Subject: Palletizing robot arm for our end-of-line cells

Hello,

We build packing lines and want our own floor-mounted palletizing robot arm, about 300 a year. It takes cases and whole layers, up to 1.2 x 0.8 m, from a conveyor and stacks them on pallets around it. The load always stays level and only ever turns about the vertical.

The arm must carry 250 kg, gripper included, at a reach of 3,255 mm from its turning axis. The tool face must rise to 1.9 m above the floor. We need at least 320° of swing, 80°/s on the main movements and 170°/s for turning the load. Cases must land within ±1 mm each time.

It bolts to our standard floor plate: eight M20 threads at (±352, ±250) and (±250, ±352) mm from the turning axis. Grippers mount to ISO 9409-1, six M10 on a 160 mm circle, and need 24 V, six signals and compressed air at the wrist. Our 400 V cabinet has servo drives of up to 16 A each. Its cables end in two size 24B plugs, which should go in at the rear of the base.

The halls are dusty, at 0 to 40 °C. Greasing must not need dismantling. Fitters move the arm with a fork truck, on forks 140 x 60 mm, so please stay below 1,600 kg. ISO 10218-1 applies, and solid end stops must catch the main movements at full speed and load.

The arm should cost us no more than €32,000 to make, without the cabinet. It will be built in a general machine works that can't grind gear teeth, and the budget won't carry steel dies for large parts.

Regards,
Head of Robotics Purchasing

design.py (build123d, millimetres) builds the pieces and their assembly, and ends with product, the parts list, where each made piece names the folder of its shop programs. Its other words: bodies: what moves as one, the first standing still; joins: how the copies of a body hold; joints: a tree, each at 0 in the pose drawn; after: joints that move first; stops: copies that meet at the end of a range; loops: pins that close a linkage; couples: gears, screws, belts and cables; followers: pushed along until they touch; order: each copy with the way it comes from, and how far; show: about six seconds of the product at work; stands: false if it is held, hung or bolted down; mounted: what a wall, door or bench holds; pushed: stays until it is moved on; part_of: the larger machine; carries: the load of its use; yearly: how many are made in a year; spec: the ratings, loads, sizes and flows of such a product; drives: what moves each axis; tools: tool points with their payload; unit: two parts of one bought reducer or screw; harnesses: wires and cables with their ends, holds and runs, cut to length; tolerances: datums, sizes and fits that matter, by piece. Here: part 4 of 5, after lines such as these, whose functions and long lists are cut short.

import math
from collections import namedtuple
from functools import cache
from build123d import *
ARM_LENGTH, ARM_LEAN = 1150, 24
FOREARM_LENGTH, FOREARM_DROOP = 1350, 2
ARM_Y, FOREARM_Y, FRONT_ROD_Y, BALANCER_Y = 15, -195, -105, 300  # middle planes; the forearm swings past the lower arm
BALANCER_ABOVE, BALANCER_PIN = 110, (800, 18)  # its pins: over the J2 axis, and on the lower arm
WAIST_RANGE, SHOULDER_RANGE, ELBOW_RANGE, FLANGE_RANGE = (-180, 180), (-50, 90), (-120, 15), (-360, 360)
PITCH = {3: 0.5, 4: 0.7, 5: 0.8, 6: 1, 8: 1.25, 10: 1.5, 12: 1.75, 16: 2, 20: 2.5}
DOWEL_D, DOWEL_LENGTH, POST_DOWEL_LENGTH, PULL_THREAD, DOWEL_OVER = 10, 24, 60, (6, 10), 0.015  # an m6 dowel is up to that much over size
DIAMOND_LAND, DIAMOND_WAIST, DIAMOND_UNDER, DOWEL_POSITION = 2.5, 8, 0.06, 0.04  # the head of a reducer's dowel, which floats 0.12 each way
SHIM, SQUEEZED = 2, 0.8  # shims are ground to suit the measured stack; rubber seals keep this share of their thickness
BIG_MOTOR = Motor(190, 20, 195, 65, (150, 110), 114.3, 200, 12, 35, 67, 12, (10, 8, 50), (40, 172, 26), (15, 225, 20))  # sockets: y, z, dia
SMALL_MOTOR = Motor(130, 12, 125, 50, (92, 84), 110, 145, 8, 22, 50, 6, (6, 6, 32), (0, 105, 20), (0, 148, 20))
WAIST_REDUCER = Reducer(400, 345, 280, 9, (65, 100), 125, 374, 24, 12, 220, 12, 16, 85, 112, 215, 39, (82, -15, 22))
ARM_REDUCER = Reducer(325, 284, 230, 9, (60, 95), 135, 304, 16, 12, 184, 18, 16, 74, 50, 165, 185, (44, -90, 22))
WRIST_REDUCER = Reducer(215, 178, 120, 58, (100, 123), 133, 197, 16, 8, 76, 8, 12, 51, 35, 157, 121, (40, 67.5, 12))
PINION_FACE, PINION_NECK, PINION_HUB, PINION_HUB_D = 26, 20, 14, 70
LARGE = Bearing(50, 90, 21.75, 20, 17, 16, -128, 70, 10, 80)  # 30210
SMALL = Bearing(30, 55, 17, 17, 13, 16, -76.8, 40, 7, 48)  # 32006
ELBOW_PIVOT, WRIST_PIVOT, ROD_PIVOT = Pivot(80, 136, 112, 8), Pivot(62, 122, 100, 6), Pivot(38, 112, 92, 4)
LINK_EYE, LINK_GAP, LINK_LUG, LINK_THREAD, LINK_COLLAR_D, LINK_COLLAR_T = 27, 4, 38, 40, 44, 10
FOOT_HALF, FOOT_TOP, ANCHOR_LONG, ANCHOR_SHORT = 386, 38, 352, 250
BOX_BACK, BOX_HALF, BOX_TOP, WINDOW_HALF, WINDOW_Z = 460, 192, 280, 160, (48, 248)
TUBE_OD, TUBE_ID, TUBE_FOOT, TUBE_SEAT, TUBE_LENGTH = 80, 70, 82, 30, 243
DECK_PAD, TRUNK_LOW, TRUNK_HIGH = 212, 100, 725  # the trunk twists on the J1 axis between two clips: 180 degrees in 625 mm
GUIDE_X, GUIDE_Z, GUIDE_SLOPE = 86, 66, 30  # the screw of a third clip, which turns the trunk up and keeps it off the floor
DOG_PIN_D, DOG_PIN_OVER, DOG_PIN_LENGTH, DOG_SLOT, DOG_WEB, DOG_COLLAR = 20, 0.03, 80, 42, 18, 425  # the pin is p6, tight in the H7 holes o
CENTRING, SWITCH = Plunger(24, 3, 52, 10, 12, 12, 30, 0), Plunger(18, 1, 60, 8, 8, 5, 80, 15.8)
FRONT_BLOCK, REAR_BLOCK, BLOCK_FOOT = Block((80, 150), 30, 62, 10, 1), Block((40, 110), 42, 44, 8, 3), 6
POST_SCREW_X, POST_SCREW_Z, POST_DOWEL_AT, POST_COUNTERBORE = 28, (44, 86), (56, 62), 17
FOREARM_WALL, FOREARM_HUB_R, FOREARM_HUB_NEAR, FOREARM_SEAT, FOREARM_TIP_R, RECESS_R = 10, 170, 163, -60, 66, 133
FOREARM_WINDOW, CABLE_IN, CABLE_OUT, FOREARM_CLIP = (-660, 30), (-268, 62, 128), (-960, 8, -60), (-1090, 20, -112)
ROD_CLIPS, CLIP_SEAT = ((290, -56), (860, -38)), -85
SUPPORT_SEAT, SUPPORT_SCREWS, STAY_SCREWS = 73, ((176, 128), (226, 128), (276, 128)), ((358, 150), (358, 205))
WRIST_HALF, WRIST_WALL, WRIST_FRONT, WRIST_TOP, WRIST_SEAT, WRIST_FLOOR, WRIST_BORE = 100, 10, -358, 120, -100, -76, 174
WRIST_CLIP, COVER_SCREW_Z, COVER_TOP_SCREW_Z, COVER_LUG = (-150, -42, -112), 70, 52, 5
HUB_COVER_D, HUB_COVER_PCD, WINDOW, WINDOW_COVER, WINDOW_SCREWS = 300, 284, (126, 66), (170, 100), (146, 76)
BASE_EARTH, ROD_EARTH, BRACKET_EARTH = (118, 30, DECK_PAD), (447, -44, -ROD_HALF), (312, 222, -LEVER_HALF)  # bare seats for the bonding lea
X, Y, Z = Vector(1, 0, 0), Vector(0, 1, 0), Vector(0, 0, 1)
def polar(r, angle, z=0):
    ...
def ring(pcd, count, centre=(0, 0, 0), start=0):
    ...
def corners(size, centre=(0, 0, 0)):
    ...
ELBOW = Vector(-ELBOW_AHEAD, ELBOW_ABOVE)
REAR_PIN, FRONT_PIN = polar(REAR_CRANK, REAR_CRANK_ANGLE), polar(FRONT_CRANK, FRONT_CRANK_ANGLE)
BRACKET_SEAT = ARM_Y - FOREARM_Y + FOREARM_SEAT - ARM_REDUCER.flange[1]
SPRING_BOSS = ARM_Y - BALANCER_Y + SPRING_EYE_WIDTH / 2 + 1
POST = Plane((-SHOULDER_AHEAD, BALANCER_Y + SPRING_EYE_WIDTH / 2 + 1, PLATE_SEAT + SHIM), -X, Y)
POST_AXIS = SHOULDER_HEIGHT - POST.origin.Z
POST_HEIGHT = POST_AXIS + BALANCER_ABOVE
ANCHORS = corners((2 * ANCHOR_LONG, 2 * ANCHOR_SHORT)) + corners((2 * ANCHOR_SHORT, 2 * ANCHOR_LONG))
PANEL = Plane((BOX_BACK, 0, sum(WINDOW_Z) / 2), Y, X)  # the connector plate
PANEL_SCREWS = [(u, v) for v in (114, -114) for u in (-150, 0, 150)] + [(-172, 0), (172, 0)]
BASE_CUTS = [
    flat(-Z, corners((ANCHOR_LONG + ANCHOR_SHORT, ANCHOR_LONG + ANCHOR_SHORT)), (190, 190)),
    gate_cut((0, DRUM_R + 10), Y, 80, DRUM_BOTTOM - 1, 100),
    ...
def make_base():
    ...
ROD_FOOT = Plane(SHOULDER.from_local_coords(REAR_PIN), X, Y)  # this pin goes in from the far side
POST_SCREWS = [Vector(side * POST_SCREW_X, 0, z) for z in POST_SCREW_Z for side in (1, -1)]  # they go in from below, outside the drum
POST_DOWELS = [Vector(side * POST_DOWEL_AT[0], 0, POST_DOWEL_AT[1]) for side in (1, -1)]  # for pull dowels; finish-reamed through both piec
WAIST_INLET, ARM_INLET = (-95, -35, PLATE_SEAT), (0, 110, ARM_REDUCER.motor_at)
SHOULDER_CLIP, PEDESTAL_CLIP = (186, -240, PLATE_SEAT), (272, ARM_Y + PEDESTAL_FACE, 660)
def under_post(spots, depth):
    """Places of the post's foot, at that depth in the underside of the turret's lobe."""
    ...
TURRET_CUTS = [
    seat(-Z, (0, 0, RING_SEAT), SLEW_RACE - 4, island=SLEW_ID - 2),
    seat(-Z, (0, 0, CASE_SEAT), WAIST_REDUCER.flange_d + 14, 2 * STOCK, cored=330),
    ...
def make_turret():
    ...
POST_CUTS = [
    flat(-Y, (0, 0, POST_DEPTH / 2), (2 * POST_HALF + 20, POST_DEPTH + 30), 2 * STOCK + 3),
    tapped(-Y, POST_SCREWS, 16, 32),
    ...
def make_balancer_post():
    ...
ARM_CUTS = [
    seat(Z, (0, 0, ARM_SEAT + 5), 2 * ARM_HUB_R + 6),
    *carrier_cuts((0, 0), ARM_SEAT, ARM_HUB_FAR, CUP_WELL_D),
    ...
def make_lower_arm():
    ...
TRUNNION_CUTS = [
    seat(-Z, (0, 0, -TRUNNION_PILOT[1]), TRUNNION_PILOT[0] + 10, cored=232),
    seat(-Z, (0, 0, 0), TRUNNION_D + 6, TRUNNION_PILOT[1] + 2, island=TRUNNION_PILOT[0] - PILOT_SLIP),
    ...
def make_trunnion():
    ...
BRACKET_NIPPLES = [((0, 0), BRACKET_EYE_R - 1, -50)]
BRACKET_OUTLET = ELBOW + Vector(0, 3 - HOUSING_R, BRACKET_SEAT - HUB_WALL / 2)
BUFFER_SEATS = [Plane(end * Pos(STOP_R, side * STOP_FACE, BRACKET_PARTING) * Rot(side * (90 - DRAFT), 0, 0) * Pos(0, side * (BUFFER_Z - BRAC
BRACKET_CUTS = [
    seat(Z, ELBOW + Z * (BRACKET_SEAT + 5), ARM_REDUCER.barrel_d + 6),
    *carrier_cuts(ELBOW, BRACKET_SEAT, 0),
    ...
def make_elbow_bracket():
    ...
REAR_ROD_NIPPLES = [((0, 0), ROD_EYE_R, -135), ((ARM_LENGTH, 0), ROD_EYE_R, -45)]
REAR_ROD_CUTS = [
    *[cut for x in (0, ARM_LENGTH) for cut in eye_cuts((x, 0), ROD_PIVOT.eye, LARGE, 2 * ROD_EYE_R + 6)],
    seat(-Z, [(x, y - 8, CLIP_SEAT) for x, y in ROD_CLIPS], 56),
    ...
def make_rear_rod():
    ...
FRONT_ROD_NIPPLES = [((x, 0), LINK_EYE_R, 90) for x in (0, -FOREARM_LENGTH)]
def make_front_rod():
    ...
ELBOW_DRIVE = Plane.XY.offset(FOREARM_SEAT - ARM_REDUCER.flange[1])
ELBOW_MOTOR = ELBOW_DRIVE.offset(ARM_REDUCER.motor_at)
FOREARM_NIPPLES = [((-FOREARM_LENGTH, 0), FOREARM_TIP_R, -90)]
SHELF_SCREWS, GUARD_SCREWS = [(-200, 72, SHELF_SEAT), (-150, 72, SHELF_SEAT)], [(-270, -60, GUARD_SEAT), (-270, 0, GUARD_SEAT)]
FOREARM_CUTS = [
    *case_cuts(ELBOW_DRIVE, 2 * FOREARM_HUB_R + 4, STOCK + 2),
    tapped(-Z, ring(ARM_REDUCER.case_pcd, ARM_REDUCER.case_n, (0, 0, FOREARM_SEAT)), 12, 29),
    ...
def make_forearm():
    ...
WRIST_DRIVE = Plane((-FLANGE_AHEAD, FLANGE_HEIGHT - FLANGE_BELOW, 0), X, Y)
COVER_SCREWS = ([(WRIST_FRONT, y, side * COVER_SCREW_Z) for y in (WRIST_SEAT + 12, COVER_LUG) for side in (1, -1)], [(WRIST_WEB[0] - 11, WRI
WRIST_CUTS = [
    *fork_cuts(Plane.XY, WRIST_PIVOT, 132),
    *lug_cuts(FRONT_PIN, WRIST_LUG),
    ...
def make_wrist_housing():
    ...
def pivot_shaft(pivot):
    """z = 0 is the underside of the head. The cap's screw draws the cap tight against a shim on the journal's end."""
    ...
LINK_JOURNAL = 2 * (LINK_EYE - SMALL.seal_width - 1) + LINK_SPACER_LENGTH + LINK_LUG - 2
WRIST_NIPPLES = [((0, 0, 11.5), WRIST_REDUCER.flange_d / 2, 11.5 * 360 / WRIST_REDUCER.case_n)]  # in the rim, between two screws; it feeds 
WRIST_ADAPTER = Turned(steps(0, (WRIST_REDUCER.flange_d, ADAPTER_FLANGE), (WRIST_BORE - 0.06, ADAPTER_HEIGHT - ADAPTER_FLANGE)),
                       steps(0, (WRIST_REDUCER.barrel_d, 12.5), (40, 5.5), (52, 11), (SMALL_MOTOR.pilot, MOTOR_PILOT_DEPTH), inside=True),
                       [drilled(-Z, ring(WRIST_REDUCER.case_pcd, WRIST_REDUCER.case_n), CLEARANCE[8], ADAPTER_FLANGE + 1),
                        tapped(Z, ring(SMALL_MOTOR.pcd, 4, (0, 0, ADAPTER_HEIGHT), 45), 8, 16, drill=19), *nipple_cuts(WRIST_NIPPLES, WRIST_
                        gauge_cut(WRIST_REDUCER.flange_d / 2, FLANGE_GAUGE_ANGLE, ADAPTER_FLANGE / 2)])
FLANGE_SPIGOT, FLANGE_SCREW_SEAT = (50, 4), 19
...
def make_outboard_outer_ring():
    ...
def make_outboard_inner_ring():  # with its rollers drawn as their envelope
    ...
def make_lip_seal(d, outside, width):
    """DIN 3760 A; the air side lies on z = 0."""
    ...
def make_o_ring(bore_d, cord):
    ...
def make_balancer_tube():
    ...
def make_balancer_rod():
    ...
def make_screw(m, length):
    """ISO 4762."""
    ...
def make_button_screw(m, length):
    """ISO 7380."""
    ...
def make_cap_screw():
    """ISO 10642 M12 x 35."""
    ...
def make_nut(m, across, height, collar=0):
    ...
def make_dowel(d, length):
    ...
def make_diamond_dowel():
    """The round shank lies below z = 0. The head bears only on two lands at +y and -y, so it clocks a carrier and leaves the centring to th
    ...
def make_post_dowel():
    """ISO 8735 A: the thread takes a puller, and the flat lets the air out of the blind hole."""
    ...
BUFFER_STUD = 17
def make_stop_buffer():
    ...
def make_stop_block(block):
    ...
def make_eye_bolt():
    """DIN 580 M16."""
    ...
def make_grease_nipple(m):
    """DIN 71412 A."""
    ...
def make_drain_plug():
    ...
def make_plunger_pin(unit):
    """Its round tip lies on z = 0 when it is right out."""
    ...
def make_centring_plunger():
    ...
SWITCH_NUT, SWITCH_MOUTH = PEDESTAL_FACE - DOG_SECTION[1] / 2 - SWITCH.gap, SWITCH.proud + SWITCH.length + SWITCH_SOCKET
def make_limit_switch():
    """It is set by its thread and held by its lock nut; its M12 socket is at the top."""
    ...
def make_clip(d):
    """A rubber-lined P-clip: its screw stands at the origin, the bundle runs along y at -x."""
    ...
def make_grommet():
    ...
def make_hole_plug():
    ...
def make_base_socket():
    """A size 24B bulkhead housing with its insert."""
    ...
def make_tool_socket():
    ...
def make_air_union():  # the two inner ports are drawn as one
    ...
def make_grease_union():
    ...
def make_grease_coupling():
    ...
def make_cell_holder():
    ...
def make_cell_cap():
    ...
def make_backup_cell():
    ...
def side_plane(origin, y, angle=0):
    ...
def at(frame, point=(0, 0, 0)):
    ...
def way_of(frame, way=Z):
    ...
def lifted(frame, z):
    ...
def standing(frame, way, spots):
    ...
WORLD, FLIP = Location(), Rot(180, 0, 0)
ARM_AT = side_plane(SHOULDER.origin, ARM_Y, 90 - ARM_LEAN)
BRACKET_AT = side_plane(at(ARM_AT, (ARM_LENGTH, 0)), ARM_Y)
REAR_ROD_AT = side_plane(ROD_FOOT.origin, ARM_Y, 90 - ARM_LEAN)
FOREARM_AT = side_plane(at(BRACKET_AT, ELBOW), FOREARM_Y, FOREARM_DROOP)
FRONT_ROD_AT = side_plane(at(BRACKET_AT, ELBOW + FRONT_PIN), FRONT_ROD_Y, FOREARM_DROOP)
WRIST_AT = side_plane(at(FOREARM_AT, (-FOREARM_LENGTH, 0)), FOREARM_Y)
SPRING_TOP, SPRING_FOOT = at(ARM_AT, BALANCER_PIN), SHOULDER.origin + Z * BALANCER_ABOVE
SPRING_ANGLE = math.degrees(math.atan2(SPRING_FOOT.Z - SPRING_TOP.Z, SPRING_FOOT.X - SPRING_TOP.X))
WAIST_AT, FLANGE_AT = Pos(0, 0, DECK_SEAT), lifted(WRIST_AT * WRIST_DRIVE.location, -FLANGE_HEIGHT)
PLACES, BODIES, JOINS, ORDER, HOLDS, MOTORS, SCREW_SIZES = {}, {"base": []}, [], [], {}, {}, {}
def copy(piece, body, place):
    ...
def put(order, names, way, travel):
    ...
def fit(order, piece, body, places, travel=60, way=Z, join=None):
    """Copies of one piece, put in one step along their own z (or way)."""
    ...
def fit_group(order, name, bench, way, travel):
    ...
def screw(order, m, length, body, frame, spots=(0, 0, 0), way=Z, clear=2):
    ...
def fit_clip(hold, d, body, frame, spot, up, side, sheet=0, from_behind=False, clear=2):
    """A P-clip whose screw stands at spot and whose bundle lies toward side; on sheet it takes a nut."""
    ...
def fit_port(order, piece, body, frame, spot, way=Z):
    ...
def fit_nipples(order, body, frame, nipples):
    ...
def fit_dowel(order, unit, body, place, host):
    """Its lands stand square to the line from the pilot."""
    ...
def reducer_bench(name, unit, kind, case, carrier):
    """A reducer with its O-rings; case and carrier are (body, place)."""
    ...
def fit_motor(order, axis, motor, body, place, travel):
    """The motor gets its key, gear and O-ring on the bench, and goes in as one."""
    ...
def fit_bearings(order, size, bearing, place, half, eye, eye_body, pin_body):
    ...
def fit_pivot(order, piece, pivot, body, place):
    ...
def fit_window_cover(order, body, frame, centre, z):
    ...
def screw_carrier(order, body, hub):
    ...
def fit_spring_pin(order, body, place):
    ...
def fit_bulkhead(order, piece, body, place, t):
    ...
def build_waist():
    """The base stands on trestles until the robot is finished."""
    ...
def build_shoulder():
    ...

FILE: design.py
def build_bracket():
    bench = []
    bracket = fit(bench, "Elbow bracket", "elbow bracket", BRACKET_AT)
    fit_bearings(bench, "Large", LARGE, BRACKET_AT, ELBOW_PIVOT.eye, bracket, "elbow bracket", "lower arm")
    fit_nipples(bench, "elbow bracket", BRACKET_AT, BRACKET_NIPPLES)
    fit_port(bench, "Drain plug", "elbow bracket", BRACKET_AT, BRACKET_OUTLET, -Y)
    for face in BUFFER_SEATS:
        fit(bench, "Stop buffer", "elbow bracket", BRACKET_AT * face.location, 20)
    fit_group(ORDER, "elbow bracket", bench, way_of(ARM_AT, X), 300)
    fit_pivot(ORDER, "Elbow shaft", ELBOW_PIVOT, "lower arm", ARM_AT * Pos(ARM_LENGTH, 0))
    bench = []
    rod = fit(bench, "Rear rod", "rear rod", REAR_ROD_AT)
    for x, body in ((0, "turret"), (ARM_LENGTH, "elbow bracket")):
        fit_bearings(bench, "Large", LARGE, REAR_ROD_AT * Pos(x, 0), ROD_PIVOT.eye, rod, "rear rod", body)
    fit_nipples(bench, "rear rod", REAR_ROD_AT, REAR_ROD_NIPPLES)
    fit_group(ORDER, "rear rod", bench, X + Z * 0.2, 300)
    fit_pivot(ORDER, "Rear rod pin", ROD_PIVOT, "turret", ROD_FOOT.location)
    fit_pivot(ORDER, "Rear rod pin", ROD_PIVOT, "elbow bracket", BRACKET_AT * Pos(REAR_PIN))


def build_elbow():
    drive, housing, bench = FOREARM_AT * ELBOW_DRIVE.location, BRACKET_AT * Pos(ELBOW), []
    hub, motor = lifted(housing, BRACKET_SEAT), FOREARM_AT * ELBOW_MOTOR.location
    forearm = fit(bench, "Forearm", "forearm", FOREARM_AT)
    fit_bearings(bench, "Large", LARGE, FOREARM_AT * Pos(-FOREARM_LENGTH, 0), WRIST_PIVOT.eye, forearm, "forearm", "wrist")
    fit(bench, "Arm input seal", "forearm", lifted(motor, -12) * FLIP, 200, -Z, (forearm, "press"))
    fit_port(bench, "Grease nipple", "forearm", drive, ARM_INLET)
    fit_nipples(bench, "forearm", FOREARM_AT, FOREARM_NIPPLES)
    fit_group(bench, "elbow reducer", reducer_bench("Elbow", ARM_REDUCER, "Arm", ("forearm", drive), ("elbow bracket", hub)), Y, 80)
    screw(bench, 12, 60, "forearm", drive, ring(ARM_REDUCER.case_pcd, ARM_REDUCER.case_n, (0, 0, ARM_REDUCER.flange[0])), -Z)
    for spot, way in ((CABLE_IN, Z), (CABLE_OUT, -Z)):
        fit(bench, "Grommet", "forearm", standing(FOREARM_AT, way, spot), 30, join=(forearm, "press"))
    fit_dowel(ORDER, ARM_REDUCER, "elbow bracket", hub, "Elbow bracket-1")
    fit_group(ORDER, "forearm", bench, -Y, 200)
    screw_carrier(ORDER, "elbow bracket", hub)
    fit(ORDER, "Hub cover", "elbow bracket", housing * FLIP, 30)
    fit(ORDER, "Cover screw", "elbow bracket", standing(housing * FLIP, Z, ring(HUB_COVER_PCD, 6, (0, 0, HUB_COVER.t))), 15)
    fit_motor(ORDER, "elbow", BIG_MOTOR, "forearm", motor * Rot(0, 0, 180), 320)


def build_wrist():
    drive, unit, bench, head = WRIST_AT * WRIST_DRIVE.location, WRIST_REDUCER, [], []
    adapter_at, motor = lifted(drive, unit.flange[1]), lifted(drive, unit.motor_at)
    adapter = fit(head, "Wrist adapter", "wrist", adapter_at)
    fit(head, "Wrist input seal", "wrist", lifted(motor, -9) * FLIP, 30, -Z, (adapter, "press"))
    fit_nipples(head, "wrist", adapter_at, WRIST_NIPPLES)
    fit_motor(head, "flange", SMALL_MOTOR, "wrist", motor * Rot(0, 0, 90), 130)
    fit(bench, "Wrist housing", "wrist", WRIST_AT)
    fit_group(bench, "wrist drive", head, -Z, 240)
    fit_group(bench, "flange reducer", reducer_bench("Flange", unit, "Wrist", ("wrist", drive), ("flange", drive)), -Z, 120)
    screw(bench, 8, 60, "wrist", drive, ring(unit.case_pcd, unit.case_n, (0, 0, unit.flange[0])), -Z)
    press = []
    fit_dowel(press, unit, "flange", drive, fit(press, "Tool flange", "flange", FLANGE_AT))
    fit_group(bench, "tool flange", press, -Z, 40)
    screw(bench, 12, 30, "flange", FLANGE_AT, ring(unit.hub_pcd, unit.hub_n, (0, 0, FLANGE_SCREW_SEAT)), -Z)
    fit_group(ORDER, "wrist", bench, -X, 250)
    fit_pivot(ORDER, "Wrist shaft", WRIST_PIVOT, "wrist", WRIST_AT)
    bench, ends = [], ((FRONT_ROD_AT, "elbow bracket"), (FRONT_ROD_AT * Pos(-FOREARM_LENGTH, 0), "wrist"))
    rod = fit(bench, "Front rod", "front rod", FRONT_ROD_AT)
    fit_nipples(bench, "front rod", FRONT_ROD_AT, FRONT_ROD_NIPPLES)
    for place, body in ends:
        fit_bearings(bench, "Small", SMALL, place, LINK_EYE, rod, "front rod", body)
        fit(bench, "Front rod spacer", body, lifted(place, -LINK_EYE - LINK_GAP), 30, -Z)
    fit_group(ORDER, "front rod", bench, Z, 200)
    for place, body in ends:
        back = lifted(place * FLIP, LINK_EYE + LINK_GAP + LINK_LUG)
        fit(ORDER, "Front rod pin", body, lifted(place, LINK_EYE - SMALL.seal_width - 1), 140)
        fit(ORDER, "Front rod collar", body, back, 45)
        fit(ORDER, "Lock nut M20", body, lifted(back, LINK_COLLAR_T), 40)  # 200 N m: 50 kN clamp cones, ring and spacer to the lug


def build_balancer():
    bench, post = [], POST.location
    host = fit(bench, "Balancer post", "turret", post)
    fit(bench, "Post pin", "turret", standing(post, -Z, (0, POST_AXIS, 0)), join=(host, "press"))
    put(bench, [copy("Balancer tube", "balancer tube", side_plane(SPRING_TOP, BALANCER_Y, SPRING_ANGLE)),
                copy("Balancer rod", "balancer rod", side_plane(SPRING_FOOT, BALANCER_Y, SPRING_ANGLE))], -Y, 100)
    fit_spring_pin(bench, "turret", standing(post, -Z, (0, POST_HEIGHT, 0))[0])
    fit(ORDER, "Post shim", "turret", Pos(POST.origin - Z * SHIM), 20)
    fit_group(ORDER, "balancer", bench, Y, 250)  # fitted empty, and filled with nitrogen last
    screw(ORDER, 16, 55, "turret", WORLD, under_post(POST_SCREWS, POST_COUNTERBORE), -Z, POST_COUNTERBORE + 2)  # the unloaded bearing centres the post before these are tightened
    fit(ORDER, "Post dowel", "turret", standing(WORLD, -Z, under_post(POST_DOWELS, POST_DOWEL_LENGTH + 3)), POST_DOWEL_LENGTH + 5, join=("Turret-1", "press"))
    fit_spring_pin(ORDER, "lower arm", standing(ARM_AT, -Z, (*BALANCER_PIN, SPRING_BOSS))[0])


SHELF_AT = FOREARM_AT * Plane((0, SHELF_TOP, 0), X, -Y).location
COVER_AT = WRIST_AT * Plane((WRIST_FRONT, 0, 0), Z, -X).location
BOARD_PLACE = PANEL.location * Pos(*BOARD_AT, -BOARD_STANDOFF) * Rot(0, 180, 0)


def build_cable_ways():
    stay = CLIP_SEAT + 5 - CABLE_STAY.t
    fit(ORDER, "Cable stay", "elbow bracket", lifted(BRACKET_AT, stay), 30, -Z)
    screw(ORDER, 8, 25, "elbow bracket", BRACKET_AT, [(*p, stay) for p in STAY_SCREWS], -Z)
    support = lifted(BRACKET_AT, SUPPORT_SEAT)
    fit(ORDER, "Cable support", "elbow bracket", support, 30)
    screw(ORDER, 10, 25, "elbow bracket", support, [(*p, SUPPORT_T) for p in SUPPORT_SCREWS])
    fit(ORDER, "Cable shelf", "forearm", SHELF_AT, 30, Y)
    screw(ORDER, 6, 16, "forearm", lifted(FOREARM_AT, CABLE_SHELF.t), SHELF_SCREWS)


EARTH_POINTS = {"base": (WORLD, BASE_EARTH, X), "rear rod": (REAR_ROD_AT, ROD_EARTH, -X), "elbow bracket": (BRACKET_AT, BRACKET_EARTH, Y)}  # and the way that the lead leaves


def build_clips():
    """The harness is laid with its plugs on, and the clips are then closed round it."""
    reach, height = clip_reach(TRUNK_D)
    fit_clip("base", TRUNK_D, "base", WORLD, (reach, height, TRUNK_LOW), -Y, -X, ANGLE_T)
    fit_clip("guide", TRUNK_D, "base", WORLD, (GUIDE_X, height, GUIDE_Z), -Y, -Z.rotate(Axis.Y, -GUIDE_SLOPE), ANGLE_T, clear=2 * height)  # its screw comes up past it, through the open underside
    fit_clip("turret", TRUNK_D, "turret", WORLD, (reach, -height, TRUNK_HIGH), Y, -X, ANGLE_T, from_behind=True)
    fit_clip("shoulder", BRANCH_D, "turret", WORLD, SHOULDER_CLIP, Z, -X)
    fit_clip("pedestal", RISER_D, "turret", WORLD, PEDESTAL_CLIP, Y, X)
    for hold, (x, y) in zip(("rod foot", "rod head"), ROD_CLIPS):
        fit_clip(hold, RISER_D, "rear rod", REAR_ROD_AT, (x, y, CLIP_SEAT), -Z, -Y)
    fit_clip("stay", RISER_D, "elbow bracket", PLACES["Cable stay"][0], STAY_CLIP, -Z, polar(1, STAY_CLIP_ANGLE - 90))
    for hold, d, spot, turn in zip(("tray", "tray end"), (RISER_D, CONDUIT_D), SUPPORT_CLIPS, (0, -52)):
        fit_clip(hold, d, "elbow bracket", PLACES["Cable support"][0], spot, Y, -X.rotate(Axis.Y, turn))
    fit_clip("shelf", CONDUIT_D, "forearm", FOREARM_AT, (SHELF_CLIP[0], SHELF_TOP, SHELF_CLIP[1]), Y, -Z, CABLE_SHELF.t)
    fit_clip("forearm", BRANCH_D, "forearm", FOREARM_AT, FOREARM_CLIP, -Z, -Y)
    fit_clip("wrist", BRANCH_D, "wrist", WRIST_AT, WRIST_CLIP, -Z, -Y)
    for body, (frame, spot, _) in EARTH_POINTS.items():
        fit_port(ORDER, "Earth screw", body, lifted(frame, -EARTH_RING), spot, -Z)


def build_covers():
    """The connector panel is plugged in front of its window, on the harness's service loop."""
    bench, panel = [], PANEL.location
    fit(bench, "Connector plate", "base", panel)
    for piece, u in zip(("Power socket", "Signal socket"), SOCKET_AT):
        fit(bench, piece, "base", panel * Pos(u, 0, PANEL_T), 30)
        screw(bench, 4, 16, "base", panel, corners(SOCKET_SCREWS, (u, 0, PANEL_T + 5)))
        fit(bench, "Nut M4", "base", standing(panel, -Z, corners(SOCKET_SCREWS, (u, 0))), 30)
    fit_bulkhead(bench, "Air union", "base", panel * Pos(*AIR_INLET), PANEL_T)
    fit_bulkhead(bench, "Grease union", "base", panel * Pos(*GREASE_OUTLET), PANEL_T)
    holder = lifted(panel * Pos(CELL_AT), PANEL_T)
    fit(bench, "Cell holder", "base", holder, 70)
    screw(bench, 4, 16, "base", lifted(holder, 3), CELL_SCREWS)
    fit(bench, "Nut M4", "base", standing(panel * Pos(CELL_AT), -Z, CELL_SCREWS), 30)
    fit(bench, "Board standoff", "base", standing(panel, -Z, corners(BOARD_SCREWS, BOARD_AT)), 20)
    screw(bench, 4, 10, "base", panel, corners(BOARD_SCREWS, (*BOARD_AT, PANEL_T)))
    fit(bench, "Encoder board", "base", BOARD_PLACE, 20)
    screw(bench, 4, 8, "base", BOARD_PLACE, corners(BOARD_SCREWS, (0, 0, BOARD_T)))
    screw(bench, 6, 20, "base", lifted(panel, PANEL_T), EARTH_STUD)
    fit(bench, "Nut M6", "base", standing(panel, -Z, EARTH_STUD), 20)
    fit(bench, "Earth nut", "base", standing(panel, -Z, (*EARTH_STUD, -NUT_M6 - EARTH_RING)), 20)
    fit_group(ORDER, "connector panel", bench, X, 100)
    screw(ORDER, 6, 16, "base", lifted(panel, PANEL_T), PANEL_SCREWS[3:])
    fit(ORDER, "Connector guard", "base", Pos(BOX_BACK + PANEL_T + 12, 0, PANEL.origin.Z + PANEL_SCREWS[0][1] + GUARD_HOLES + 4), 60, X)
    screw(ORDER, 6, 16, "base", lifted(panel, PANEL_T + CONNECTOR_GUARD.t), PANEL_SCREWS[:3])
    fit(ORDER, "Backup cell", "base", lifted(holder, -CELL_DEPTH), 70)  # changed from outside, with the cabinet on
    fit(ORDER, "Cell holder cap", "base", holder, 20)
    fit_window_cover(ORDER, "forearm", FOREARM_AT, FOREARM_WINDOW, FOREARM_SEAT)
    fit(ORDER, "Plug guard", "forearm", FOREARM_AT * Plane((PLUG_GUARD_X, 0, 0), Y, X).location, 120, Y)
    fit(ORDER, "Cover screw", "forearm", standing(lifted(FOREARM_AT, PLUG_GUARD.t), Z, GUARD_SCREWS), 15)
    blank = PLACES["Plug guard"][0] * Pos(BLANK_AT) * FLIP
    fit(ORDER, "Blanking plate", "forearm", blank, 20)
    screw(ORDER, 4, 8, "forearm", lifted(blank, BLANKING_PLATE.t), BLANK_SCREWS)
    bench = []
    fit(bench, "Wrist cover", "wrist", COVER_AT)
    fit_bulkhead(bench, "Air union", "wrist", COVER_AT * Pos(*AIR_OUTLET), WRIST_COVER.t)
    fit_group(ORDER, "wrist cover", bench, -X, 220)
    for spots, way in zip(COVER_SCREWS, (-X, Y)):
        fit(ORDER, "Cover screw", "wrist", standing(WRIST_AT * Pos(way * WRIST_COVER.t), way, spots), 15)
    fit_port(ORDER, "Tool socket", "wrist", COVER_AT, (*TOOL_SOCKET, WRIST_COVER.t))  # its lead is drawn out through the hole and plugged first


def build_anchors():
    for spot in ANCHORS:
        for piece, z in (("Washer M20", FOOT_TOP), ("Anchor bolt", FOOT_TOP + 3)):
            ORDER.append({"put": [copy(piece, "base", lifted(Pos(spot), z))], "path": [(0, 0, FOOT_TOP + 6), tuple(spot)]})


for stage in (build_waist, build_shoulder, build_bracket, build_elbow, build_wrist, build_balancer, build_cable_ways, build_clips, build_covers, build_anchors):
    stage()


# The cabinet is left out; the cables end at the base's two sockets.
#   400 V, 3 phases, 14 A (9.5 kVA): main breaker, two contactors in series, four servo drivers with a braking resistor.
#   J1 to J3: drivers of 16 A (40 A peak), cores of 4 mm2, 40 A contacts, M23 plugs. J4: a driver of 5.2 A (15 A peak), 1.5 mm2, M17.
#   The motor plugs have the usual 5+PE insert: 1 U, 2 V, the leading earth contact in the third place, 4 and 5 the brake, 6 W.
#   Each phase is a screened single core, thin enough for the twist at J1; the screens are clamped in the power socket and in the motors' plugs.
#   24 V, 5 A: the four brakes (1 A each, J4 0.6 A), each on a relay output and a screened pair.
#   5 V, 1 A: the four encoders, through the encoder board; each sends position and winding temperature on a twisted RS-485 pair.
#   Their screens pass through every plug to the cabinet, and are earthed on the board's pillars.
#   24 V, 2 A: the two J1 limit switches, and the tool socket with 1 A for the gripper's valves and six signals.
#   Stop buttons and fence gate open a two-channel safety relay, which drops the contactors and the brakes' 24 V.
#   The J1 limit switches lie in series with them: the dog forces one open 1 degree past either end of the range, and holds it open up to the stop.
#   Earth: the connector plate, the base, the rear rod and the elbow bracket each have a lead; turret, forearm and wrist have their motors'.
AXES = {"waist": 10, "shoulder": 11, "elbow": 15, "flange": 5}
PHASE_PINS, EARTH_PIN, BRAKE_PIN = (1, 2, 6), 3, 4
ENCODER_PINS = [("+5V", "GND", "VBAT", "GND", f"J{k}_A", f"J{k}_B", "SCREEN") for k in range(1, 5)]
SUPPLY_PINS = ("GND", "+5V_IN", "CELL_SENSE")
CABINET_PINS = (*SUPPLY_PINS, *reversed([net for pins in ENCODER_PINS for net in pins[4:]]))  # in this order no pair crosses another on the board
TOOL_PINS = ("TOOL_24V", "TOOL_0V", *[f"TOOL_{k}" for k in range(1, 7)])
COLOURS = ("white", "brown", "green", "yellow", "grey", "pink", "blue", "red")  # DIN 47100
DRAIN = "black"  # the sleeved drain wire of a screen


def end(piece, by, frame, point, out, **more):
    return {"on": piece, "by": by, "at": tuple(at(frame, point)), "out": tuple(way_of(frame, out)), **more}


def contacts(socket, u, v):
    return end(f"{socket} socket-1", "spring", PLACES[f"{socket} socket"][0], (u, v, -16), -Z, row=tuple(Z), pitch=4, amps=40 if socket == "Power" else 10)


def breakout(frame, point, along):
    return {"at": tuple(at(frame, point)), "along": tuple(way_of(frame, Vector(along).normalized()))}


def via(frame, *spots):
    return [list(at(frame, spot)) for spot in spots]


def sleeved(*way, cover="sleeve"):
    return {"via": list(way), "cover": cover}


def cable(kind, start, finish, cores, pin=1):
    return {"kind": kind, "from": start, "to": finish, "cores": [[net, str(k), str(k), colour, amps] for k, (net, colour, amps) in enumerate(cores, pin)]}


def machine_harness():
    ends = {"tool in": contacts("Signal", -8, -25), "tool": end("Tool socket-1", "JST PHD 2x4", PLACES["Tool socket"][0], (0, 0, -6), -Z, row=tuple(Z)),
            "air in": end("Air union-1", "fitting", PLACES["Air union"][0], (0, 0, -22), -Z),
            "air out": end("Air union-2", "fitting", PLACES["Air union"][1], (0, 0, -22), -Z),
            "limit in": contacts("Signal", 8, -38), "earth bar": contacts("Power", 0, -45)}
    tool = [(net, colour, 1 if net[-1] == "V" else 0.2) for net, colour in zip(TOOL_PINS, COLOURS[:4] * 2)]
    cables = [*[cable("4x0.25 screened robot cable", "tool in", "tool", tool[k:k + 4], k + 1) for k in (0, 4)],
              *[{"kind": "PU hose 6x4", "d": 6, "from": "air in", "to": "air out"} for _ in range(2)]]
    for k, (place, way) in enumerate(zip(PLACES["Limit switch"], (-Z, X)), 1):  # a break contact lies on pins 1 and 2
        ends[f"limit {k}"] = end(f"Limit switch-{k}", "M12 4", place, (0, 0, SWITCH_MOUTH), Z, exit=tuple(way), keyed="numbered sleeves")
        cables.append({"kind": "2x0.25 robot cable", "from": "limit in", "to": f"limit {k}",
                       "cores": [[f"LIMIT{k}_FEED", str(2 * k - 1), "1", "brown", 0.05], [f"LIMIT{k}_RETURN", str(2 * k), "2", "white", 0.05]]})
    wires = []
    for k, (body, (frame, spot, out)) in enumerate(EARTH_POINTS.items(), 1):
        ends[f"{body} earth"] = end(f"Earth screw-{k}", "ring M6", frame, spot, out, row=tuple(way_of(frame, -Z)), after=f"Earth screw-{k}")
        wires.append(["PE", f"earth bar.{k}", f"{body} earth.1", "4 mm2 flex green-yellow"])
    for k, (axis, row) in enumerate(zip(AXES, corners((18, 44))), 1):
        motor, place, stator, _, _, encoder = MOTORS[axis]
        (plug, mm2, brake), amps, way = ("M23", 4, 1) if motor is BIG_MOTOR else ("M17", 1.5, 0.6), AXES[axis], (f"driver {k}", f"motor {k}")
        ends |= {f"driver {k}": contacts("Power", row.X, row.Y), f"motor {k}": end(stator, f"{plug} 6", place, socket_mouth(motor, motor.power), X),
                 f"board {k}": {"board": "Encoder board-1", "ref": f"J{k}", "keyed": "numbered sleeves and stepped lengths"},
                 f"encoder {k}": end(encoder, "M17 8", place, socket_mouth(motor, motor.encoder), X, keyed="signal insert")}
        cables += [*[cable(f"1x{mm2} screened robot cable", *way, [(f"{phase}{k}", colour, amps)], pin) for phase, pin, colour in zip("UVW", PHASE_PINS, ("brown", "black", "grey"))],
                   cable("2x0.5 screened robot cable", *way, [(f"BRAKE{k}+", "red", brake), (f"BRAKE{k}-", "white", brake)], BRAKE_PIN),
                   cable("3x2x0.2 screened robot cable", f"board {k}", f"encoder {k}", [(net, colour, 0.1) for net, colour in zip(ENCODER_PINS[k - 1], (*COLOURS[:6], DRAIN))])]
        wires.append(["PE", f"driver {k}.{EARTH_PIN}", f"motor {k}.{EARTH_PIN}", f"{mm2} mm2 flex green-yellow"])
    holds = {**HOLDS, "fan": breakout(WORLD, (275, -20, 134), X), "split": breakout(WORLD, (0, 0, TRUNK_HIGH + 15), Z),
             "J1 branch": breakout(WORLD, (222, 140, 570), X), "J1": breakout(WORLD, (300, 202, 655), X), "J2": breakout(WORLD, (5, -458, 733), X),
             "J3": breakout(FOREARM_AT, (-135, 66, 310), X), "J4": breakout(WRIST_AT, (-175, -60, -124), X)}
    runs = [
        *[sleeved(f"driver {k}", 215, "fan", cover="ties") for k in range(1, 5)], *[[f"board {k}", 262 - 14 * k, "fan"] for k in range(1, 5)],
        ["tool in", 180, "fan"], ["limit in", 180, "fan"], ["earth bar", 205, "fan"], ["air in", 200, "fan"], ["fan", 310, *via(WORLD, (325, -10, 150), (305, 20, 195), (200, 30, 205)), "base earth"],
        sleeved("fan", 350, *via(WORLD, (225, -50, 140), (205, -120, 125), (180, -105, 85), (150, -25, 70)), "guide", 135, "base", cover="ties"),  # service loop
        ["base", TRUNK_HIGH - TRUNK_LOW + 4, "turret"],  # no sleeve, so that each line twists by itself
        sleeved("turret", 15, "split", cover="ties"),
        sleeved("split", 530, *via(WORLD, (45, -45, 790), (100, -105, 730), (150, -135, 570), (165, -180, 492)), "shoulder", 450, *via(WORLD, (155, -330, 495), (115, -410, 570), (80, -450, 685)), "J2"),
        sleeved("split", 450, *via(WORLD, (65, 42, 800), (135, 110, 755), (152, 135, 660), (170, 140, 595)), "J1 branch", 135, *via(WORLD, (278, 128, 597)), "pedestal",
                555, *via(WORLD, (370, 135, 770), (440, 155, 875), (402, 135, 1003)), "rod foot", 574, *via(REAR_ROD_AT, (ARM_LENGTH / 2, -85, -85)), "rod head",
                500, *via(BRACKET_AT, (395, -25, -115), (340, 55, -130), (350, 140, -135), (405, 225, -120)), "stay", 375, *via(BRACKET_AT, (365, 420, -50), (338, 445, 50)), "tray", 265, "tray end"),
        ["rod foot", 175, "rear rod earth"], ["stay", 215, *via(BRACKET_AT, (375, 345, -105), (325, 320, -90)), "elbow bracket earth"],
        sleeved("J1 branch", 345, *via(WORLD, (335, 150, 558), (398, 180, 595), (365, 202, 650)), "J1"),
        ["J1 branch", 155, *via(WORLD, (262, 160, 585), (245, 168, 620)), "limit 1"], ["J1 branch", 195, *via(WORLD, (295, 172, 562), (310, 172, 535)), "limit 2"],
        sleeved("tray end", 875, *via(WORLD, (430, -545, 2190), (235, -600, 2150), (70, -530, 2080)), "shelf", cover="conduit 29"),
        ["shelf", 35, "J3"],
        sleeved("J3", 310, *via(FOREARM_AT, (-205, 72, 290), (-232, 62, 225), (-230, 5, 185)), "motor 3"),
        ["J3", 265, *via(FOREARM_AT, (-205, 62, 305), (-232, 45, 255), (-222, 0, 235)), "encoder 3"],
        sleeved("J3", 1285, *via(FOREARM_AT, (-240, 80, 280), (-268, 62, 190), CABLE_IN, (-330, 50, 30), (-800, 15, 20), (-930, 8, 5), CABLE_OUT, (-1000, 5, -125)), "forearm",
                428, *via(WRIST_AT, (50, -5, -160)), "wrist", 25, "J4"),
        sleeved("J1", 110, "motor 1"), ["J1", 135, "encoder 1"], sleeved("J2", 92, "motor 2"), ["J2", 120, "encoder 2"],
        sleeved("J4", 205, *via(WRIST_AT, (-235, -55, -160), (-250, -15, -185)), "motor 4"),
        ["J4", 275, *via(WRIST_AT, (-230, -50, -175), (-240, 10, -215), (-250, 55, -180)), "encoder 4"],
        ["J4", 500, *via(WRIST_AT, (-215, -20, -140), (-208, 45, -125), (-203, 62, -70), (-190, 66, 0), (-230, 76, 62)), "tool"],
        ["J4", 170, "air out"],
    ]
    return {"name": "Machine harness", "after": "Cable shelf-1", "ends": ends, "holds": holds, "runs": runs, "cables": cables, "wires": wires}


HARNESSES = [
    machine_harness(),
    {"name": "Board lead", "after": "Encoder board-1", "ends": {"board": {"board": "Encoder board-1", "ref": "J5"}, "socket": contacts("Signal", 8, 18)},
     "runs": [sleeved("board", 175, [385, 10, 160], "socket", cover="ties")],
     "wires": [[net, f"board.{k}", f"socket.{k}", f"AWG22 {colour}", 0.5] for k, (net, colour) in enumerate(zip(SUPPLY_PINS, ("black", "red", "blue")), 1)],
     "cables": [cable("1x2x0.25 screened twisted pair", "board", "socket", zip(pins[:3:-1], (DRAIN, *COLOURS[1::-1]), (0.1,) * 3), CABINET_PINS.index(pins[5])) for pins in ENCODER_PINS]},
    {"name": "Cell lead", "after": "Encoder board-1",
     "ends": {"board": {"board": "Encoder board-1", "ref": "BT1"}, "holder": end("Cell holder-1", "solder", PLACES["Cell holder"][0], (0, 0, -CELL_DEPTH - 4), -Z, pitch=8)},
     "runs": [sleeved("board", 115, "holder", cover="twisted")], "wires": [["CELL", "board.1", "holder.1", "AWG24 red", 0.01], ["GND", "board.2", "holder.2", "AWG24 black", 0.01]]},
    {"name": "Earth lead", "after": "Earth nut-1", "ends": {"socket": contacts("Power", 12, -48), "stud": end("Earth nut-1", "ring M6", PLACES["Earth nut"][0], (0, 0, -EARTH_RING), -X, row=tuple(-X))},
     "runs": [["socket", 135, [415, -75, 80], "stud"]], "wires": [["PE", "socket.1", "stud.1", "4 mm2 flex green-yellow"]]},
    {"name": "Grease hose", "after": "Cable shelf-1",
     "ends": {"deck": end("Grease coupling-1", "fitting", PLACES["Grease coupling"][0], (0, 0, 26), Z),
              "panel": end("Grease union-1", "fitting", PLACES["Grease union"][0], (0, 0, -22), -Z)},
     "runs": [["deck", 490, [90, -10, 135], [120, 70, 110], [220, 160, 95], [340, 150, 90], "panel"]], "cables": [{"kind": "PU hose 10x7", "d": 10, "from": "deck", "to": "panel"}]},
]


def copies(piece, shape):
    return [place * shape for place in PLACES[piece]]


if __name__ == "__main__":
    assembly = Compound(children=[
        *copies("Base", make_base()),  # Base
        *copies("Washer M20", tube(37, 21, 0, 3)),  # Washer M20
        *copies("Anchor bolt", make_screw(20, FOOT_TOP + 3)),  # Anchor bolt
        *copies("Cable tube", make_cable_tube()),  # Cable tube
        *copies("Limit switch", make_limit_switch()),  # Limit switch
        *copies("Limit switch pin", make_plunger_pin(SWITCH)),  # Limit switch pin
        *copies("Centring plunger", make_centring_plunger()),  # Centring plunger
        *copies("Centring plunger pin", make_plunger_pin(CENTRING)),  # Centring plunger pin
        *copies("Grease coupling", make_grease_coupling()),  # Grease coupling

        *copies("Stop dog", make_stop_dog()),  # Stop dog
        *copies("Stop dog pin", make_dowel(DOG_PIN_D + DOG_PIN_OVER, DOG_PIN_LENGTH)),  # Stop dog pin
        *copies("Stop block", make_stop_block(FRONT_BLOCK)),  # Stop block
        *copies("Rear stop block", make_stop_block(REAR_BLOCK)),  # Rear stop block
        *copies("Dowel", make_diamond_dowel()),  # Dowel
        *copies("Waist reducer case", make_reducer_case(WAIST_REDUCER, threaded=False)),  # Waist reducer case
        *copies("Waist reducer carrier", make_reducer_carrier(WAIST_REDUCER)),  # Waist reducer carrier
        *copies("Waist case O-ring", make_o_ring(WAIST_REDUCER.barrel_d - 6, CASE_CORD)),  # Waist case O-ring
        *copies("Deck O-ring", make_o_ring(*DECK_RING)),  # Deck O-ring
        *copies("Waist reducer input", make_waist_reducer_input()),  # Waist reducer input
        *copies("Centre gear", make_centre_gear()),  # Centre gear
        *copies("Slewing outer ring", make_slewing_outer_ring()),  # Slewing outer ring
        *copies("Slewing inner ring", make_slewing_inner_ring()),  # Slewing inner ring
        *copies("Waist shim", make_waist_shim()),  # Waist shim
        *copies("Turret", make_turret()),  # Turret
        *copies("Hole plug", make_hole_plug()),  # Hole plug
        *copies("Tube seal", make_lip_seal(TUBE_OD, 100, 10)),  # Tube seal
        *copies("Waist input seal", make_lip_seal(PINION_HUB_D, LARGE.od, LARGE.seal_width)),  # Waist input seal
        *copies("Large pivot seal", make_lip_seal(LARGE.seal_d, LARGE.od, LARGE.seal_width)),  # Large pivot seal
        *copies("Arm motor stator", make_motor_stator(BIG_MOTOR)),  # Arm motor stator
        *copies("Arm motor rotor", make_motor_rotor(BIG_MOTOR)),  # Arm motor rotor
        *copies("Arm motor brake", make_motor_brake(BIG_MOTOR)),  # Arm motor brake
        *copies("Arm motor encoder", make_motor_encoder(BIG_MOTOR)),  # Arm motor encoder
        *copies("Face O-ring", make_o_ring(*FACE_RING)),  # Face O-ring
        *copies("Arm motor key", make_key(BIG_MOTOR)),  # Arm motor key
        *copies("Waist pinion", make_waist_pinion()),  # Waist pinion
        *copies("Pinion washer", make_pinion_washer()),  # Pinion washer
        *copies("Grease nipple", make_grease_nipple(10)),  # Grease nipple
        *copies("Pivot nipple", make_grease_nipple(6)),  # Pivot nipple
        *copies("Drain plug", make_drain_plug()),  # Drain plug
        *copies("Turret harness bracket", make_turret_harness_bracket()),  # Turret harness bracket
        *copies("Nut M6", make_nut(6, 10, NUT_M6)),  # Nut M6
        *copies("Clip 20", make_clip(BRANCH_D)),  # Clip 20
        *copies("Clip 28", make_clip(RISER_D)),  # Clip 28
        *copies("Eye bolt", make_eye_bolt()),  # Eye bolt
        *copies("Lower arm", make_lower_arm()),  # Lower arm
        *copies("Shoulder reducer case", make_reducer_case(ARM_REDUCER, threaded=True)),  # Shoulder reducer case
        *copies("Shoulder reducer carrier", make_reducer_carrier(ARM_REDUCER)),  # Shoulder reducer carrier
        *copies("Arm case O-ring", make_o_ring(ARM_REDUCER.barrel_d - 6, CASE_CORD)),  # Arm case O-ring
        *copies("Trunnion", make_trunnion()),  # Trunnion
        *copies("Outboard outer ring", make_outboard_outer_ring()),  # Outboard outer ring
        *copies("Outboard inner ring", make_outboard_inner_ring()),  # Outboard inner ring
        *copies("Access gasket", make_access_gasket()),  # Access gasket
        *copies("Access cover", make_access_cover()),  # Access cover
        *copies("Cover screw", make_button_screw(6, 12)),  # Cover screw
        *copies("Stop plate", make_stop_plate()),  # Stop plate
        *copies("Stop pad", make_stop_pad()),  # Stop pad
        *copies("Stop screw", make_button_screw(8, 20)),  # Stop screw
        *copies("Arm input seal", make_lip_seal(ARM_REDUCER.sleeve, 72, 8)),  # Arm input seal
        *copies("Shoulder reducer input gear", make_input_gear(ARM_REDUCER, BIG_MOTOR)),  # Shoulder reducer input gear
        *copies("Elbow bracket", make_elbow_bracket()),  # Elbow bracket
        *copies("Large bearing cup", make_bearing_cup(LARGE)),  # Large bearing cup
        *copies("Large bearing cone", make_bearing_cone(LARGE)),  # Large bearing cone
        *copies("Stop buffer", make_stop_buffer()),  # Stop buffer
        *copies("Elbow shaft", make_elbow_shaft()),  # Elbow shaft
        *copies("Pivot shim", make_pivot_shim()),  # Pivot shim
        *copies("Pivot cap", make_pivot_cap()),  # Pivot cap
        *copies("Cap screw", make_cap_screw()),  # Cap screw
        *copies("Rear rod", make_rear_rod()),  # Rear rod
        *copies("Rear rod pin", make_rear_rod_pin()),  # Rear rod pin
        *copies("Forearm", make_forearm()),  # Forearm
        *copies("Elbow reducer case", make_reducer_case(ARM_REDUCER, threaded=False)),  # Elbow reducer case
        *copies("Elbow reducer carrier", make_reducer_carrier(ARM_REDUCER)),  # Elbow reducer carrier
        *copies("Grommet", make_grommet()),  # Grommet
        *copies("Hub cover", make_hub_cover()),  # Hub cover
        *copies("Elbow reducer input gear", make_input_gear(ARM_REDUCER, BIG_MOTOR)),  # Elbow reducer input gear
        *copies("Wrist adapter", make_wrist_adapter()),  # Wrist adapter
        *copies("Wrist input seal", make_lip_seal(WRIST_REDUCER.sleeve, 52, 7)),  # Wrist input seal
        *copies("Wrist motor stator", make_motor_stator(SMALL_MOTOR)),  # Wrist motor stator
        *copies("Wrist motor rotor", make_motor_rotor(SMALL_MOTOR)),  # Wrist motor rotor
        *copies("Wrist motor brake", make_motor_brake(SMALL_MOTOR)),  # Wrist motor brake
        *copies("Wrist motor encoder", make_motor_encoder(SMALL_MOTOR)),  # Wrist motor encoder
        *copies("Wrist motor key", make_key(SMALL_MOTOR)),  # Wrist motor key
        *copies("Flange reducer input gear", make_input_gear(WRIST_REDUCER, SMALL_MOTOR)),  # Flange reducer input gear
        *copies("Wrist housing", make_wrist_housing()),  # Wrist housing
        *copies("Flange reducer case", make_reducer_case(WRIST_REDUCER, threaded=False)),  # Flange reducer case
        *copies("Flange reducer carrier", make_reducer_carrier(WRIST_REDUCER)),  # Flange reducer carrier
        *copies("Flange reducer seal retainer", make_seal_retainer()),  # Flange reducer seal retainer
        *copies("Wrist case O-ring", make_o_ring(WRIST_REDUCER.barrel_d - 6, CASE_CORD)),  # Wrist case O-ring
        *copies("Tool flange", make_tool_flange()),  # Tool flange
        *copies("Wrist shaft", make_wrist_shaft()),  # Wrist shaft
        *copies("Front rod", make_front_rod()),  # Front rod
        *copies("Small bearing cup", make_bearing_cup(SMALL)),  # Small bearing cup
        *copies("Small bearing cone", make_bearing_cone(SMALL)),  # Small bearing cone
        *copies("Small pivot seal", make_lip_seal(SMALL.seal_d, SMALL.od, SMALL.seal_width)),  # Small pivot seal
        *copies("Preload ring", make_preload_ring()),  # Preload ring
        *copies("Front rod spacer", make_front_rod_spacer()),  # Front rod spacer
        *copies("Front rod pin", make_front_rod_pin()),  # Front rod pin
        *copies("Front rod collar", make_front_rod_collar()),  # Front rod collar
        *copies("Lock nut M20", make_nut(20, 30, 18, 6)),  # Lock nut M20
        *copies("Balancer post", make_balancer_post()),  # Balancer post
        *copies("Post pin", make_post_pin()),  # Post pin
        *copies("Post shim", make_post_shim()),  # Post shim
        *copies("Post dowel", make_post_dowel()),  # Post dowel
        *copies("Balancer tube", make_balancer_tube()),  # Balancer tube
        *copies("Balancer rod", make_balancer_rod()),  # Balancer rod
        *copies("Balancer pin", make_balancer_pin()),  # Balancer pin
        *copies("Cable stay", make_cable_stay()),  # Cable stay
        *copies("Cable support", make_cable_support()),  # Cable support
        *copies("Clip 38", make_clip(CONDUIT_D)),  # Clip 38
        *copies("Cable shelf", make_cable_shelf()),  # Cable shelf
        *copies("Connector plate", make_connector_plate()),  # Connector plate
        *copies("Power socket", make_base_socket()),  # Power socket
        *copies("Nut M4", make_nut(4, 7, 3.2)),  # Nut M4
        *copies("Signal socket", make_base_socket()),  # Signal socket
        *copies("Air union", make_air_union()),  # Air union
        *copies("Grease union", make_grease_union()),  # Grease union
        *copies("Cell holder", make_cell_holder()),  # Cell holder
        *copies("Backup cell", make_backup_cell()),  # Backup cell
        *copies("Cell holder cap", make_cell_cap()),  # Cell holder cap
        *copies("Bulkhead nut", make_nut(16, 19, 2.8)),  # Bulkhead nut
        *copies("Board standoff", make_nut(4, 7, BOARD_STANDOFF)),  # Board standoff
        *copies("Encoder board", make_encoder_board()),  # Encoder board
        *copies("Base harness bracket", make_base_harness_bracket()),  # Base harness bracket
        *copies("Earth nut", make_nut(6, 10, NUT_M6)),  # Earth nut
        *copies("Earth screw", make_screw(6, 10)),  # Earth screw
        *copies("Connector guard", make_connector_guard()),  # Connector guard
        *copies("Plug guard", make_plug_guard()),  # Plug guard
        *copies("Blanking plate", make_blanking_plate()),  # Blanking plate
        *copies("Wrist cover", make_wrist_cover()),  # Wrist cover
        *copies("Tool socket", make_tool_socket()),  # Tool socket
        *copies("Screw M4x8", make_screw(4, 8)),  # Screw M4x8
        *copies("Screw M4x10", make_screw(4, 10)),  # Screw M4x10
        *copies("Screw M4x16", make_screw(4, 16)),  # Screw M4x16
        *copies("Screw M6x10", make_screw(6, 10)),  # Screw M6x10
        *copies("Screw M6x16", make_screw(6, 16)),  # Screw M6x16
        *copies("Screw M6x20", make_screw(6, 20)),  # Screw M6x20
        *copies("Screw M6x70", make_screw(6, 70)),  # Screw M6x70
        *copies("Screw M8x20", make_screw(8, 20)),  # Screw M8x20
        *copies("Screw M8x25", make_screw(8, 25)),  # Screw M8x25
        *copies("Screw M8x30", make_screw(8, 30)),  # Screw M8x30
        *copies("Screw M8x60", make_screw(8, 60)),  # Screw M8x60
        *copies("Screw M10x16", make_screw(10, 16)),  # Screw M10x16
        *copies("Screw M10x25", make_screw(10, 25)),  # Screw M10x25
        *copies("Screw M12x30", make_screw(12, 30)),  # Screw M12x30
        *copies("Screw M12x35", make_screw(12, 35)),  # Screw M12x35
        *copies("Screw M12x55", make_screw(12, 55)),  # Screw M12x55
        *copies("Screw M12x60", make_screw(12, 60)),  # Screw M12x60
        *copies("Screw M12x80", make_screw(12, 80)),  # Screw M12x80
        *copies("Screw M12x100", make_screw(12, 100)),  # Screw M12x100
        *copies("Screw M12x120", make_screw(12, 120)),  # Screw M12x120
        *copies("Screw M16x55", make_screw(16, 55)),  # Screw M16x55
        *copies("Screw M16x60", make_screw(16, 60)),  # Screw M16x60
        *copies("Screw M16x130", make_screw(16, 130)),  # Screw M16x130
        *copies("Screw M20x80", make_screw(20, 80)),  # Screw M20x80
    ])


# ================================================================ the product
WHITE, BLACK, URETHANE, IRON = "white paint", "black paint", "#e8e0c8 plastic", "ductile iron"  # EN-GJS-500-7
LIGHT_ALLOY = "aluminium A356"  # T6; the two large castings that J3 lifts


def made(name, material, finish, cuts=(), **more):
    threads = threads_of(cuts)
    return {name: {"folder": name.lower().replace(" ", "_"), "material": material, "finish": finish, **({"threads": threads} if threads else {}), **more}}


def bought(name, sold_as, finish, grams, material="steel", **more):
    return {name: {"bought": sold_as, "material": material, "finish": finish, "grams": grams, **more}}


def motor_pieces(size, motor, sold_as, grams):
    parts = {"stator": BLACK, "rotor": "ground steel", "brake": "zinc steel", "encoder": BLACK}
    return {f"{size} motor {part}": {"bought": sold_as, "material": "steel", "finish": finish, "grams": g, **({"threads": threads_of(rotor_cuts(motor))} if part == "rotor" else {})}
            for (part, finish), g in zip(parts.items(), grams)}


def reducer_pieces(name, unit, sold_as, finish, threaded, grams):
    gear = bought(f"{name} reducer input", sold_as, "ground steel", grams[2], threads=threads_of(INPUT_HUB_THREADS)) if unit is WAIST_REDUCER else \
        bought(f"{name} reducer input gear", sold_as, "ground steel", grams[2])
    return {**bought(f"{name} reducer case", sold_as, finish, grams[0], threads=threads_of(case_holes(unit, threaded))),
            **bought(f"{name} reducer carrier", sold_as, "ground steel", grams[1], threads=threads_of(hub_holes(unit))), **gear}


def rubber(name, sold_as, grams, grade="NBR"):
    return bought(name, sold_as, "black rubber", grams, f"rubber {grade}")


def hinge(name, on_body, moves, place, way, travel=None):
    return {"name": name, "type": "hinge", "on": on_body, "moves": moves, "at": tuple(place), "axis": tuple(way), **({"range": list(travel)} if travel else {})}


def drive(axis, rated, peak, speed):
    return {"joint": axis, "by": list(MOTORS[axis][2:4]), "rated": rated, "peak": peak, "speed": speed, "brake": True}


def dowel_place(unit, face, pilot_d):
    """A dowel's hole is placed from the carrier's face and pilot."""
    face, spot = Vector(face), polar(unit.dowel_r, 180 / unit.hub_n)
    return {"general": "ISO 2768-mK", "datums": [tuple(face - spot), tuple(face + polar(pilot_d / 2, 0, 2))],
            "features": [{"at": tuple(face + spot - Z * DOWEL_LENGTH / 4), "size": "H7", "position": DOWEL_POSITION}]}


ARM_GEARBOX = "two-stage cycloidal reducer RV-500N class, ratio 185, 4900 N m, with main bearings and output seal"
WRIST_GEARBOX = "two-stage cycloidal reducer RV-80E class, ratio 121, 780 N m, with main bearings and output seal"
CELL_HOLDER = "panel holder for one AA cell, with screw cap and solder tags"
SLEWING_RING = "crossed roller slewing bearing 610 x 790 x 60, sealed"
OUTBOARD_BEARING = "sealed spherical roller bearing BS2-2208-2RS, 40 x 80 x 28, with open grease groove and holes"
BALANCER = "pulling gas spring 28/120 with spherical eyes and grease nipples, stroke 160, 45000 N"
SPRING_PLUNGER = "spring plunger M24 x 52 with round pin and locking patch, stroke 12, 135 to 230 N"
LIMIT_SWITCH = "plunger limit switch M18x1, positive-opening NC contact 24 V 2 A, opens at 1 mm of 5, with M12 socket and lock nut"
SHOULDER_TRAVEL = [end + ARM_LEAN for end in SHOULDER_RANGE]
ELBOW_TRAVEL = [end + FOREARM_DROOP for end in ELBOW_RANGE]  # all free with the arm 45 degrees forward; elsewhere the controller keeps the wrist off the turret and the floor

product = {
    "name": "Four-axis palletizing robot, 250 kg",
    "yearly": 300,
    "pieces": {
        **made("Base", IRON, WHITE, BASE_CUTS),
        **made("Turret", IRON, WHITE, TURRET_CUTS),
        **made("Balancer post", IRON, WHITE, POST_CUTS),
        **made("Lower arm", IRON, WHITE, ARM_CUTS),
        **made("Trunnion", IRON, WHITE, TRUNNION_CUTS),
        **made("Elbow bracket", IRON, WHITE, BRACKET_CUTS),
        **made("Rear rod", IRON, WHITE, REAR_ROD_CUTS),
        **made("Forearm", LIGHT_ALLOY, WHITE, FOREARM_CUTS),
        **made("Front rod", IRON, WHITE),
        **made("Wrist housing", LIGHT_ALLOY, WHITE, WRIST_CUTS),
        **made("Elbow shaft", "alloy steel 42CrMo4", WHITE, pivot_shaft(ELBOW_PIVOT).cuts),
        **made("Wrist shaft", "alloy steel 42CrMo4", WHITE, pivot_shaft(WRIST_PIVOT).cuts),
        **made("Rear rod pin", "alloy steel 42CrMo4", "blackened steel", pivot_shaft(ROD_PIVOT).cuts),
        **made("Pivot cap", "alloy steel 42CrMo4", "blackened steel"),
        **made("Front rod pin", "alloy steel 42CrMo4", "blackened steel", threads=male_thread(20, PITCH[20], -LINK_JOURNAL - LINK_THREAD, -LINK_JOURNAL - 5)),
        **made("Front rod spacer", "alloy steel 42CrMo4", "blackened steel"),
        **made("Front rod collar", "alloy steel 42CrMo4", "blackened steel"),
        **made("Balancer pin", "alloy steel 42CrMo4", "blackened steel"),
        **made("Post pin", "alloy steel 42CrMo4", "blackened steel"),
        **made("Preload ring", "alloy steel 42CrMo4", "ground steel"),
        **made("Stop dog", "structural steel S355", "zinc steel"),
        **made("Cable tube", "steel C45", "blackened steel"),
        **made("Pinion washer", "steel C45", "blackened steel"),
        **made("Waist pinion", "case-hardening steel 16MnCr5", "steel"),
        **made("Centre gear", "case-hardening steel 16MnCr5", "steel"),
        **made("Wrist adapter", "steel C45", WHITE, WRIST_ADAPTER.cuts),
        **made("Tool flange", "steel C45", "blackened steel", TOOL_FLANGE.cuts),
        **made("Connector plate", "mild steel S235", WHITE),
        **made("Connector guard", "mild steel S235", WHITE),
        **made("Hub cover", "steel DC01", WHITE),
        **made("Access cover", "steel DC01", WHITE),
        **made("Access gasket", "rubber NBR", "black rubber"),
        **made("Pivot shim", "steel DC01", "ground steel"),
        **made("Waist shim", "steel DC01", "ground steel"),
        **made("Post shim", "steel DC01", "ground steel"),
        **made("Stop plate", "mild steel S235", "zinc steel"),
        **made("Stop pad", "rubber NBR", URETHANE),
        **made("Base harness bracket", "structural steel S355", "zinc steel"),
        **made("Turret harness bracket", "structural steel S355", "zinc steel"),
        **made("Cable stay", "structural steel S355", WHITE, CABLE_STAY.cuts),
        **made("Cable support", "structural steel S355", WHITE, CABLE_SUPPORT.cuts),
        **made("Cable shelf", "structural steel S355", WHITE),
        **made("Plug guard", "structural steel S355", BLACK, PLUG_GUARD.cuts),
        **made("Blanking plate", "steel DC01", "zinc steel"),
        **made("Wrist cover", "structural steel S355", WHITE, WRIST_COVER.cuts),
        **made("Encoder board", "FR4", "green plastic"),
        **motor_pieces("Arm", BIG_MOTOR, "AC servo motor 400 V 5.5 kW 16 A, 35 N m (peak 88), 3000 rpm, with 24 V brake and absolute encoder, thermal protector in the winding", (18500, 7000, 3300, 1200)),
        **motor_pieces("Wrist", SMALL_MOTOR, "AC servo motor 400 V 1.8 kW 5.2 A, 8.5 N m (peak 24), 4000 rpm, with 24 V brake and absolute encoder, thermal protector in the winding", (5000, 1900, 1100, 500)),
        **reducer_pieces("Waist", WAIST_REDUCER, "hollow two-stage cycloidal reducer RV-320C class, ratio 39, 3140 N m, with main bearings and output seal", "blackened steel", False, (28000, 44000, 4000)),
        **reducer_pieces("Shoulder", ARM_REDUCER, ARM_GEARBOX + ", tapped case", WHITE, True, (22000, 34300, 700)),
        **reducer_pieces("Elbow", ARM_REDUCER, ARM_GEARBOX, BLACK, False, (22000, 34300, 700)),
        **reducer_pieces("Flange", WRIST_REDUCER, WRIST_GEARBOX, WHITE, False, (5800, 8700, 300)),
        **bought("Flange reducer seal retainer", WRIST_GEARBOX, "blackened steel", 1200),
        **bought("Slewing outer ring", SLEWING_RING, WHITE, 33000, threads=threads_of(SLEW_OUTER_CUTS)),
        **bought("Slewing inner ring", SLEWING_RING, "ground steel", 37000),
        **bought("Balancer tube", BALANCER, WHITE, 13000),
        **bought("Balancer rod", BALANCER, "blackened steel", 4500),
        **bought("Outboard outer ring", OUTBOARD_BEARING, "ground steel", 220, "bearing steel 100Cr6"),
        **bought("Outboard inner ring", OUTBOARD_BEARING, "ground steel", 350, "bearing steel 100Cr6"),
        **bought("Large bearing cup", "taper roller bearing 30210, 50 x 90 x 21.75", "ground steel", 178, "bearing steel 100Cr6"),
        **bought("Large bearing cone", "taper roller bearing 30210, 50 x 90 x 21.75", "ground steel", 362, "bearing steel 100Cr6"),
        **bought("Small bearing cup", "taper roller bearing 32006, 30 x 55 x 17", "ground steel", 60, "bearing steel 100Cr6"),
        **bought("Small bearing cone", "taper roller bearing 32006, 30 x 55 x 17", "ground steel", 110, "bearing steel 100Cr6"),
        **rubber("Large pivot seal", "rotary shaft seal 70 x 90 x 10, type A, nbr", 55),
        **rubber("Small pivot seal", "rotary shaft seal 40 x 55 x 7, type A, nbr", 17),
        **rubber("Tube seal", "rotary shaft seal 80 x 100 x 10, type A, nbr", 62),
        **rubber("Waist input seal", "rotary shaft seal 70 x 90 x 10, type A, fkm", 55, "FKM"),
        **rubber("Arm input seal", "rotary shaft seal 50 x 72 x 8, type A, fkm", 37, "FKM"),
        **rubber("Wrist input seal", "rotary shaft seal 35 x 52 x 7, type A, fkm", 18, "FKM"),
        **rubber("Grommet", "push-in cable grommet, bore 30 for a 40 hole", 18),
        **rubber("Hole plug", "push-in blanking bung for a 22 hole", 6),
        **bought("Stop buffer", "polyurethane buffer 70 x 45, 92 Shore A, on a steel plate with M12 stud", URETHANE, 300, "TPU", threads=male_thread(12, PITCH[12], -BUFFER_STUD, 0)),
        **bought("Stop block", "polyurethane buffer block 80 x 150 x 30, 92 Shore A, on a steel plate", URETHANE, 890, "TPU"),
        **bought("Rear stop block", "polyurethane buffer block 40 x 110 x 42, 92 Shore A, on a steel plate", URETHANE, 375, "TPU"),
        "Face O-ring": {"bought": "ORING {}x{}".format(*FACE_RING)},
        "Deck O-ring": {"bought": "ORING {}x{}".format(*DECK_RING)},
        **{f"{kind} case O-ring": {"bought": f"ORING {unit.barrel_d - 6}x{CASE_CORD}"} for kind, unit in (("Waist", WAIST_REDUCER), ("Arm", ARM_REDUCER), ("Wrist", WRIST_REDUCER))},
        **bought("Arm motor key", "parallel key DIN6885 A 10 x 8 x 50, steel C45", "ground steel", 30),
        **bought("Wrist motor key", "parallel key DIN6885 A 6 x 6 x 32, steel C45", "ground steel", 9),
        **bought("Eye bolt", "eye bolt DIN580 M16, 700 kg, steel C15E, zinc-plated", "zinc steel", 280, threads=male_thread(16, PITCH[16], -27, 0)),
        **bought("Grease nipple", "cone-head lubricator for a grease gun, M10x1", "zinc steel", 6, threads=male_thread(10, 1, -5.5, 0)),
        **bought("Pivot nipple", "cone-head lubricator for a grease gun, M6x1", "zinc steel", 3, threads=male_thread(6, 1, -5.5, 0)),
        **bought("Grease coupling", "straight stud coupling for 10 mm hose, M14x1.5", "zinc steel", 50, threads=male_thread(14, 1.5, -11, 0)),
